We supply vacuum lines in which a pump stands between pipes that never line up exactly and that grow when they are baked.
We need a short flexible vacuum hose, flanged at both ends, to join pump and pipe and keep the pump's shaking off the rest.

1. Volume is 1,500 a year. It should cost us no more than 150 euros to make.
2. Both ends mate with ISO-K100 ports (ISO 1609): flange 130 mm across and 12 mm thick; recess 102 mm across and 4.5 mm deep for the centring ring; claw groove 115 to 125 mm across and 2 mm deep in the back; half-round rim groove for a 3 mm wire ring, centred 4.5 mm behind the face.
3. The claws need 12 mm free behind each flange, outside 115 mm diameter, at every position of the hose.
4. Length is 230 mm face to face, within 3 mm. With the hose straight, nothing may stand out beyond the flanges.
5. The clear bore is at least 90 mm with the hose straight.
6. It must take 30 mm of shortening and 15 mm of lengthening, or 15 degrees of bend each way, or 15 mm of sideways shift each way. Mixed movements use up a share of each, adding up to no more than the whole.
7. It must last 5,000 full cycles of any one of these movements.
8. It may resist lengthwise movement with no more than 20 N/mm.
9. Both ports are anchored and bear up to 1,500 N along the hose, vacuum included.
10. Pressure inside runs from 1e-7 mbar to 0.3 bar above atmosphere. Helium leakage stays under 1e-8 mbar l/s.
11. The line is baked at 120 °C under vacuum. It carries dry air, nitrogen and argon.

## Design

**What the hose has to survive**

Three loads matter. The first is the atmosphere: 0.1 MPa on the outside of an evacuated tube. The second is movement. The third is pressure inside, 0.3 bar at most, which tries to buckle a flexible tube sideways.

The movements are best compared per fold. With 20 folds over 180 mm and a mean diameter of 113 mm, the stroke from -30 to +15 mm works each fold through 45 / 20 = 2.25 mm. A sideways shift makes an S, worst at the ends: 3 × 113 × 15 / (20 × 180) = 1.4 mm each way, or 2.8 mm in all. So the shift, not the stroke, sets the life.

**A thin metal wall that folds**

A rubber hose with a steel spiral would be the cheapest answer. It loses because rubber gives off gas, and a 120 °C bake makes that worse; 1e-7 mbar is out of reach.

That leaves metal bellows. A stack of thin rings welded edge to edge is very soft, but 20 convolutions need some forty ring seams, each a possible leak and each paid for. A bellows formed from one tube needs one lengthwise seam and a ring weld at each end. At a 150 euro target I take the formed one.

**Twenty convolutions, 13 mm deep**

The flanges and the claws' room take 24 mm at each end, which leaves 182 mm. I put 180 mm between the end roots: 20 convolutions at a pitch of 9 mm.

The roots are 100 mm inside, to keep the bore open. The crests are 126 mm outside, 2 mm inside the flange rim all round, so the hose can lie on its flanges. From mid-wall to mid-wall each flank is 12.75 mm deep.

Each flank works like a ring-shaped leaf spring held at both edges. With forty in a row and a 0.25 mm wall, the rate is 193,000 × π × 113 × 0.25³ / (40 × 12.75³) = 13 N/mm. At 30 mm of squeeze each flank moves 0.75 mm, and the nominal elastic stress is 3 × 193,000 × 0.25 × 0.75 / 12.75² = 670 MPa.

- Crests of only 120 mm would raise the rate to 28 N/mm, over the limit.
- Fifteen convolutions at 12 mm pitch would pass on rate, at 17 N/mm, but the stress rises to 890 MPa and life falls.

**Why the wall is 0.25 mm**

Vacuum and softness pull in opposite directions. One atmosphere bends a flank to 0.1 × 12.75² / (2 × 0.25²) = 130 MPa, under the 170 MPa proof stress of annealed 316L. At 0.2 mm it would be 205 MPa, over that limit. At 0.4 mm the rate would be 55 N/mm. One ply of 0.25 mm lies between. Forming thins it to about 0.235 mm, for 147 MPa, and hardens it, while the heat of the bake weakens it; its proof stress at 120 °C must be settled before release.

The bellows is 316L: ductile enough to form, and low in carbon, so the welds do not lose their corrosion resistance.

**Getting the bending away from the weld**

The simple joint is a straight neck at root diameter, slipped over a spigot and welded. Then the first fold flexes right beside the weld.

Instead, the end flank lies on a seat turned on the end of the flange's hub, coned at the flank's own 4 degrees. Its edge is bent over a 0.5 mm radius into a short cuff, 114 mm outside, on a 113.5 mm lip. Seat and lip take most of the flank's moment. The weld at the cuff's edge seals, and holds the bellows when the hose is stretched. That edge is 8.5 mm behind the flange and can be reached from outside.

The price is a lap nearly 7 mm long under cuff and flank, open to the vacuum at the root.

**Flange and hub in one piece**

ISO-K100 fixes the face, recess and grooves. A plate flange welded to a tube stub would add a weld at each end, 3,000 a year. I turn flange and hub as one piece of 304L from hollow bar, 132 by 96 mm and 25 mm long. That blank weighs 1.3 kg, against 2.7 kg for solid bar.

The hub is 108 mm outside with a 99 mm bore. It stands 3.5 mm clear of the claw groove, then flares at 45 degrees to the lip.

The hub side is turned first, claw groove included. The sealing face and recess are turned last, in one setting, so the face is never lain on and its tool marks run in circles.

**Forming the bellows**

Strip is rolled, butt-welded lengthwise and hydroformed in split die rings that close as the tube bulges. This asks for round crests and roots, one pitch throughout and modest growth; 126 over 100 is 1.26. The tube is then trimmed in each end flank at 117.5 mm. Rolling that edge down to 114 mm shrinks it by 3%.

**What is bought**

Strip, hollow bar and transport caps. Centring rings, O-rings and claws belong to the line. The hose has no screws, seals or springs of its own.

**Putting it together**

1. Electropolish, rinse and dry all three pieces now, because acid could not be washed out of the laps later.
2. Put a flange, the bellows and the second flange on an expanding mandrel, which centres them.
3. Clamp a split ring in each end root to hold the flank on its seat, and roll the cuff tight on the lip.
4. Laser-weld the cuff's edge all round, without filler, under argon.
5. Check length and flatness, wash, bake dry, test with helium and cap the faces.

**Check against the brief**

1. *Cost:* not costed. The formed bellows, one-piece flanges from hollow bar and only two ring welds serve it. Quotes for the pieces and the welding must settle it.
2. *ISO-K100 ends:* met, to the sizes given.
3. *Claw room:* met; 15 mm at rest and over 14 mm at the end of any movement.
4. *Length and outline:* outline met, with crests of 126 mm within flanges of 130 mm. The length is 230 mm by design; its 3 mm tolerance is to be tested on each hose after welding.
5. *Bore:* met; 99 mm at the narrowest, in the hubs.
6. *Movement:* rated at 36 mm in, 18 mm out, 20 degrees and 18 mm sideways, each alone; mixed, their shares add up to 1 at most. At 36 mm the gap between crests closes from 4.9 to 3.1 mm. To be tested.
7. *Life:* to be tested. I estimate 30,000 full sideways shifts and rate the hose at 10,000 cycles, but no sum here shows it. A full shift of 15 mm each way swings the flank stress by some 1,260 MPa, and the rated 18 mm by 1,510 MPa, to be set against a bellows fatigue curve first.
8. *Rate:* 13 N/mm by calculation; to be tested. How much of the pump's shaking gets through isn't known; the hose's own frequencies must be compared with the pump's speed.
9. *Pull on the ports:* met by calculation. Vacuum gives 0.1013 × π/4 × 113² = 1,016 N, and 15 mm of stretch adds 195 N: about 1,210 N.
10. *Pressure and leakage:* to be tested. The usual column rule allows 0.34 × π × 13 / 180 = 0.077 MPa, or 0.77 bar, inside a straight hose; the bent and shifted hose needs its own test.
11. *Bake and gases:* all stainless, rated at 150 °C. The bake under vacuum is to be tested.

**Weak spots I accept**

- Nothing stops the travel. With a port left loose, the vacuum would pull the hose in far beyond its 36 mm.
- The laps release trapped gas slowly at the first pump-down; a pumping test must show that 1e-7 mbar is still reached.
- The hose is stiff in twist and must be fitted without any; the flanges clamp at any angle.
- The thin wall dents, and wet chlorides pit it. Deposits gather in the folds. A damaged hose is replaced, not repaired.

design.py (build123d, millimetres) builds the pieces and their assembly, and ends with product, the parts list, where each made piece names the folder of its shop programs. Its other words: bodies: what moves as one, the first standing still; joins: how the copies of a body hold; joints: a tree, each at 0 in the pose drawn; springs: their two ends; order: each copy with the way it comes from, and how far; show: about six seconds of the product at work; stands: false if it is held, hung or bolted down; mounted: what a wall, door or bench holds; set: formed after fitting; flexes: a piece that bends as the hinge; part_of: the larger machine; yearly: how many are made in a year; spec: the ratings, loads, sizes and flows of such a product; turn: leaves its place by turning.

FILE: design.py
"""Flexible vacuum hose, DN100: a hydroformed bellows whose cuffs are welded on the hubs of two ISO-K clamp flanges."""
from math import cos, radians, sin, tan

from build123d import *


LENGTH = 230  # face to face

# Bellows
CONVOLUTIONS = 20
PITCH = 9
CREST_D = 126
ROOT_D = 100
PLY = 0.25  # one ply, with a lengthwise butt seam
LEAN = 4  # degrees, of every flank
CUFF_D = 114  # the end flank is rolled down over the hub's lip, and welded there
TRIM_D = 117.5  # the end flank before it is rolled
FOLDS = CONVOLUTIONS + 1
BELLOWS_L = FOLDS * PITCH
MEAN_R = (CREST_D + ROOT_D) / 4
HALF_DEPTH = (CREST_D - ROOT_D) / 4 - PLY / 2
SLOPE = tan(radians(LEAN))
FOLD_R = (PITCH / 4 * cos(radians(LEAN)) - HALF_DEPTH * sin(radians(LEAN))) / (1 - sin(radians(LEAN)))  # crests and roots, mid-ply

# Ratings. Each movement holds alone, for 10,000 full cycles; taken together, their shares add up to 1 at most.
SQUEEZE = 36  # 20% of the convolutions' length
STRETCH = 18  # 10%
BEND = 20  # degrees each way
OVERPRESSURE = 0.34  # bar

# Flange: ISO 1609, ISO-K100
FLANGE_D = 130
FLANGE_T = 12
RECESS_D = 102  # takes the lip of the ISO100 centring ring
RECESS_DEPTH = 4.5  # the standard's depth, to a turned floor
CLAW_INNER_D = 115  # groove for the claw clamps
CLAW_OUTER_D = 125
CLAW_DEPTH = 2
WIRE_R = 1.5  # groove for the retaining ring of a bolt collar
WIRE_AT = 4.5  # behind the sealing face
EDGE = 0.3
AXIS_Z = FLANGE_D / 2  # the hose lies on its flanges

# The flange's hub; heights from the sealing face
BORE_D = 99
MOUTH_R = 2
HUB_D = 108
FOOT_R = 0.8
LIP_D = CUFF_D - 2 * PLY  # centres the cuff and backs its weld
LIP_L = 2.5
LIP_R = 0.5  # the cuff bends over it
CUFF_Z = (LENGTH - BELLOWS_L) / 2
LIP_TOP = CUFF_Z + PITCH / 4 - PLY / 2 - (LIP_D / 2 - MEAN_R) * SLOPE
LIP_Z = LIP_TOP - LIP_L
CONE_Z = LIP_Z - (LIP_D - HUB_D) / 2  # 45 degrees
HUB_TOP = LIP_TOP + (LIP_D - BORE_D) / 2 * SLOPE  # the end flank lies on this seat, which keeps its bending off the weld


def round_edges(part, diameter):
    """The round edges of that diameter, from the lowest up."""
    circles = part.edges().filter_by(GeomType.CIRCLE)
    return circles.filter_by(lambda edge: abs(2 * edge.radius - diameter) < 0.01).sort_by(Axis.Z)


def make_flange():
    """The sealing face is z = 0, the hub is up."""
    with BuildPart() as flange:
        with BuildSketch(Plane.XZ):
            Polygon((RECESS_D / 2, 0), (FLANGE_D / 2, 0), (FLANGE_D / 2, FLANGE_T), (HUB_D / 2, FLANGE_T),
                    (HUB_D / 2, CONE_Z), (LIP_D / 2, LIP_Z), (LIP_D / 2, LIP_TOP), (BORE_D / 2, HUB_TOP),
                    (BORE_D / 2, RECESS_DEPTH), (RECESS_D / 2, RECESS_DEPTH), align=None)
        revolve(axis=Axis.Z)
        with BuildSketch(Plane.XY.offset(FLANGE_T)):  # claw groove
            Circle(CLAW_OUTER_D / 2)
            Circle(CLAW_INNER_D / 2, mode=Mode.SUBTRACT)
        extrude(amount=-CLAW_DEPTH, mode=Mode.SUBTRACT)
        chamfer([*round_edges(flange, FLANGE_D), round_edges(flange, RECESS_D)[0], round_edges(flange, CLAW_OUTER_D)[-1]], EDGE)
        fillet(round_edges(flange, HUB_D)[0], FOOT_R)
        fillet(round_edges(flange, LIP_D)[-1], LIP_R)
        fillet(round_edges(flange, BORE_D)[-1], MOUTH_R)
        with Locations((0, 0, WIRE_AT)):  # wire groove
            Torus(FLANGE_D / 2, WIRE_R, mode=Mode.SUBTRACT)
    return flange.part


def make_bellows():
    """One cuff's edge is z = 0. The ply follows a zigzag of flanks, rounded at every root and crest."""
    cuff_r, apex = (CUFF_D - PLY) / 2, PITCH / 4 / SLOPE
    corner_z = PITCH / 4 - (cuff_r - MEAN_R) * SLOPE
    folds = [(MEAN_R + apex * (-1) ** k, k * PITCH / 2) for k in range(1, 2 * FOLDS)]
    with BuildPart() as bellows:
        with BuildSketch(Plane.XZ):
            with BuildLine():
                FilletPolyline((cuff_r, 0), (cuff_r, corner_z), *folds, (cuff_r, BELLOWS_L - corner_z), (cuff_r, BELLOWS_L),
                               radius=[LIP_R + PLY / 2, *[FOLD_R] * len(folds), LIP_R + PLY / 2])
            trace(line_width=PLY)
        revolve(axis=Axis.Z)
    return bellows.part


if __name__ == "__main__":
    flange, bellows = make_flange(), make_bellows()
    left = Location((-LENGTH / 2, 0, AXIS_Z), (0, 90, 0))
    right = Location((LENGTH / 2, 0, AXIS_Z), (0, -90, 0))
    assembly = Compound(children=[
        left * flange,  # Flange-1
        right * flange,  # Flange-2
        left * Pos(0, 0, CUFF_Z) * bellows,  # Bellows-1
    ])

WETTED = ["Flange-1", "Bellows-1", "Flange-2"]

product = {
    "name": "Flexible vacuum hose ISO-K100",
    "yearly": 1500,
    "part_of": "vacuum line",
    "stands": False,
    "mounted": ["Flange-1"],  # in use both flanges are clamped to anchored ports, which bear the vacuum's 1,000 N
    "pieces": {
        "Flange": {"folder": "flange", "material": "stainless steel 304L", "finish": "polished stainless steel"},
        "Bellows": {"folder": "bellows", "material": "stainless steel 316L", "finish": "polished stainless steel", "set": True},
    },
    # The bellows belongs to neither end, but flexes between them
    "bodies": {"fixed end": ["Flange-1", "Bellows-1"], "free end": ["Flange-2"]},
    # An expanding mandrel centres the pieces, and a split ring in the end root holds the flank on its seat while a roller lays the cuff
    # tight on the lip. The cuff's edge is then laser-welded all round, under argon and without filler
    "joins": [["Bellows-1", "Flange-1", "weld"], ["Bellows-1", "Flange-2", "weld"]],
    # The bellows alone carries the free end and returns it; the ports that it joins limit the travel.
    # It bends in any plane, not only this one, or shifts sideways by a tenth of its length
    "joints": [{"name": "flex", "type": "turn-slide", "on": "fixed end", "moves": "free end", "flexes": "Bellows-1",
                "at": [0, 0, AXIS_Z], "axis": [1, 0, 0], "about": [0, 0, 1],
                "range": {"slide": [-SQUEEZE, STRETCH], "turn": [-BEND, BEND]}}],
    "springs": [{"copy": "Bellows-1", "from": ["fixed end", [-BELLOWS_L / 2, 0, AXIS_Z]], "to": ["free end", [BELLOWS_L / 2, 0, AXIS_Z]]}],
    "order": [
        {"put": ["Flange-1"]},
        {"put": ["Bellows-1"], "from": [1, 0, 0], "travel": 20},
        {"put": ["Flange-2"], "from": [1, 0, 0], "travel": 20},
    ],
    "show": [
        {"move": {"flex.slide": -SQUEEZE}, "seconds": 1},
        {"move": {"flex.slide": STRETCH}, "seconds": 1.2},
        {"move": {"flex.slide": 0}, "seconds": 0.6},
        {"move": {"flex.turn": BEND}, "seconds": 0.9},
        {"move": {"flex.turn": -BEND}, "seconds": 1.5},
        {"move": {"flex.turn": 0}, "seconds": 0.9},
    ],
    "spec": {
        "size": [LENGTH, FLANGE_D, FLANGE_D],
        "grams": 1800,
        "mates": [["Flange-1", "ISO-K100 flange", [-LENGTH / 2, 0, AXIS_Z], [-1, 0, 0]],
                  ["Flange-2", "ISO-K100 flange", [LENGTH / 2, 0, AXIS_Z], [1, 0, 0]]],
        "vacuum": WETTED,
        "wetted": WETTED,
        "mbar": 1e-8,
        "bar": OVERPRESSURE,
        "bake_c": 150,
        "range_c": [-20, 150],
        "loads": [{"in": "Bellows-1", "bar": OVERPRESSURE}],
        # The one passage: air is pumped out through it down to "mbar", and let in again up to the overpressure
        "flows": [{"of": "air", "bar": OVERPRESSURE, "bore": BORE_D,
                   "in": [FLANGE_T - LENGTH / 2, 0, AXIS_Z], "out": [LENGTH / 2 - FLANGE_T, 0, AXIS_Z]}],
    },
}
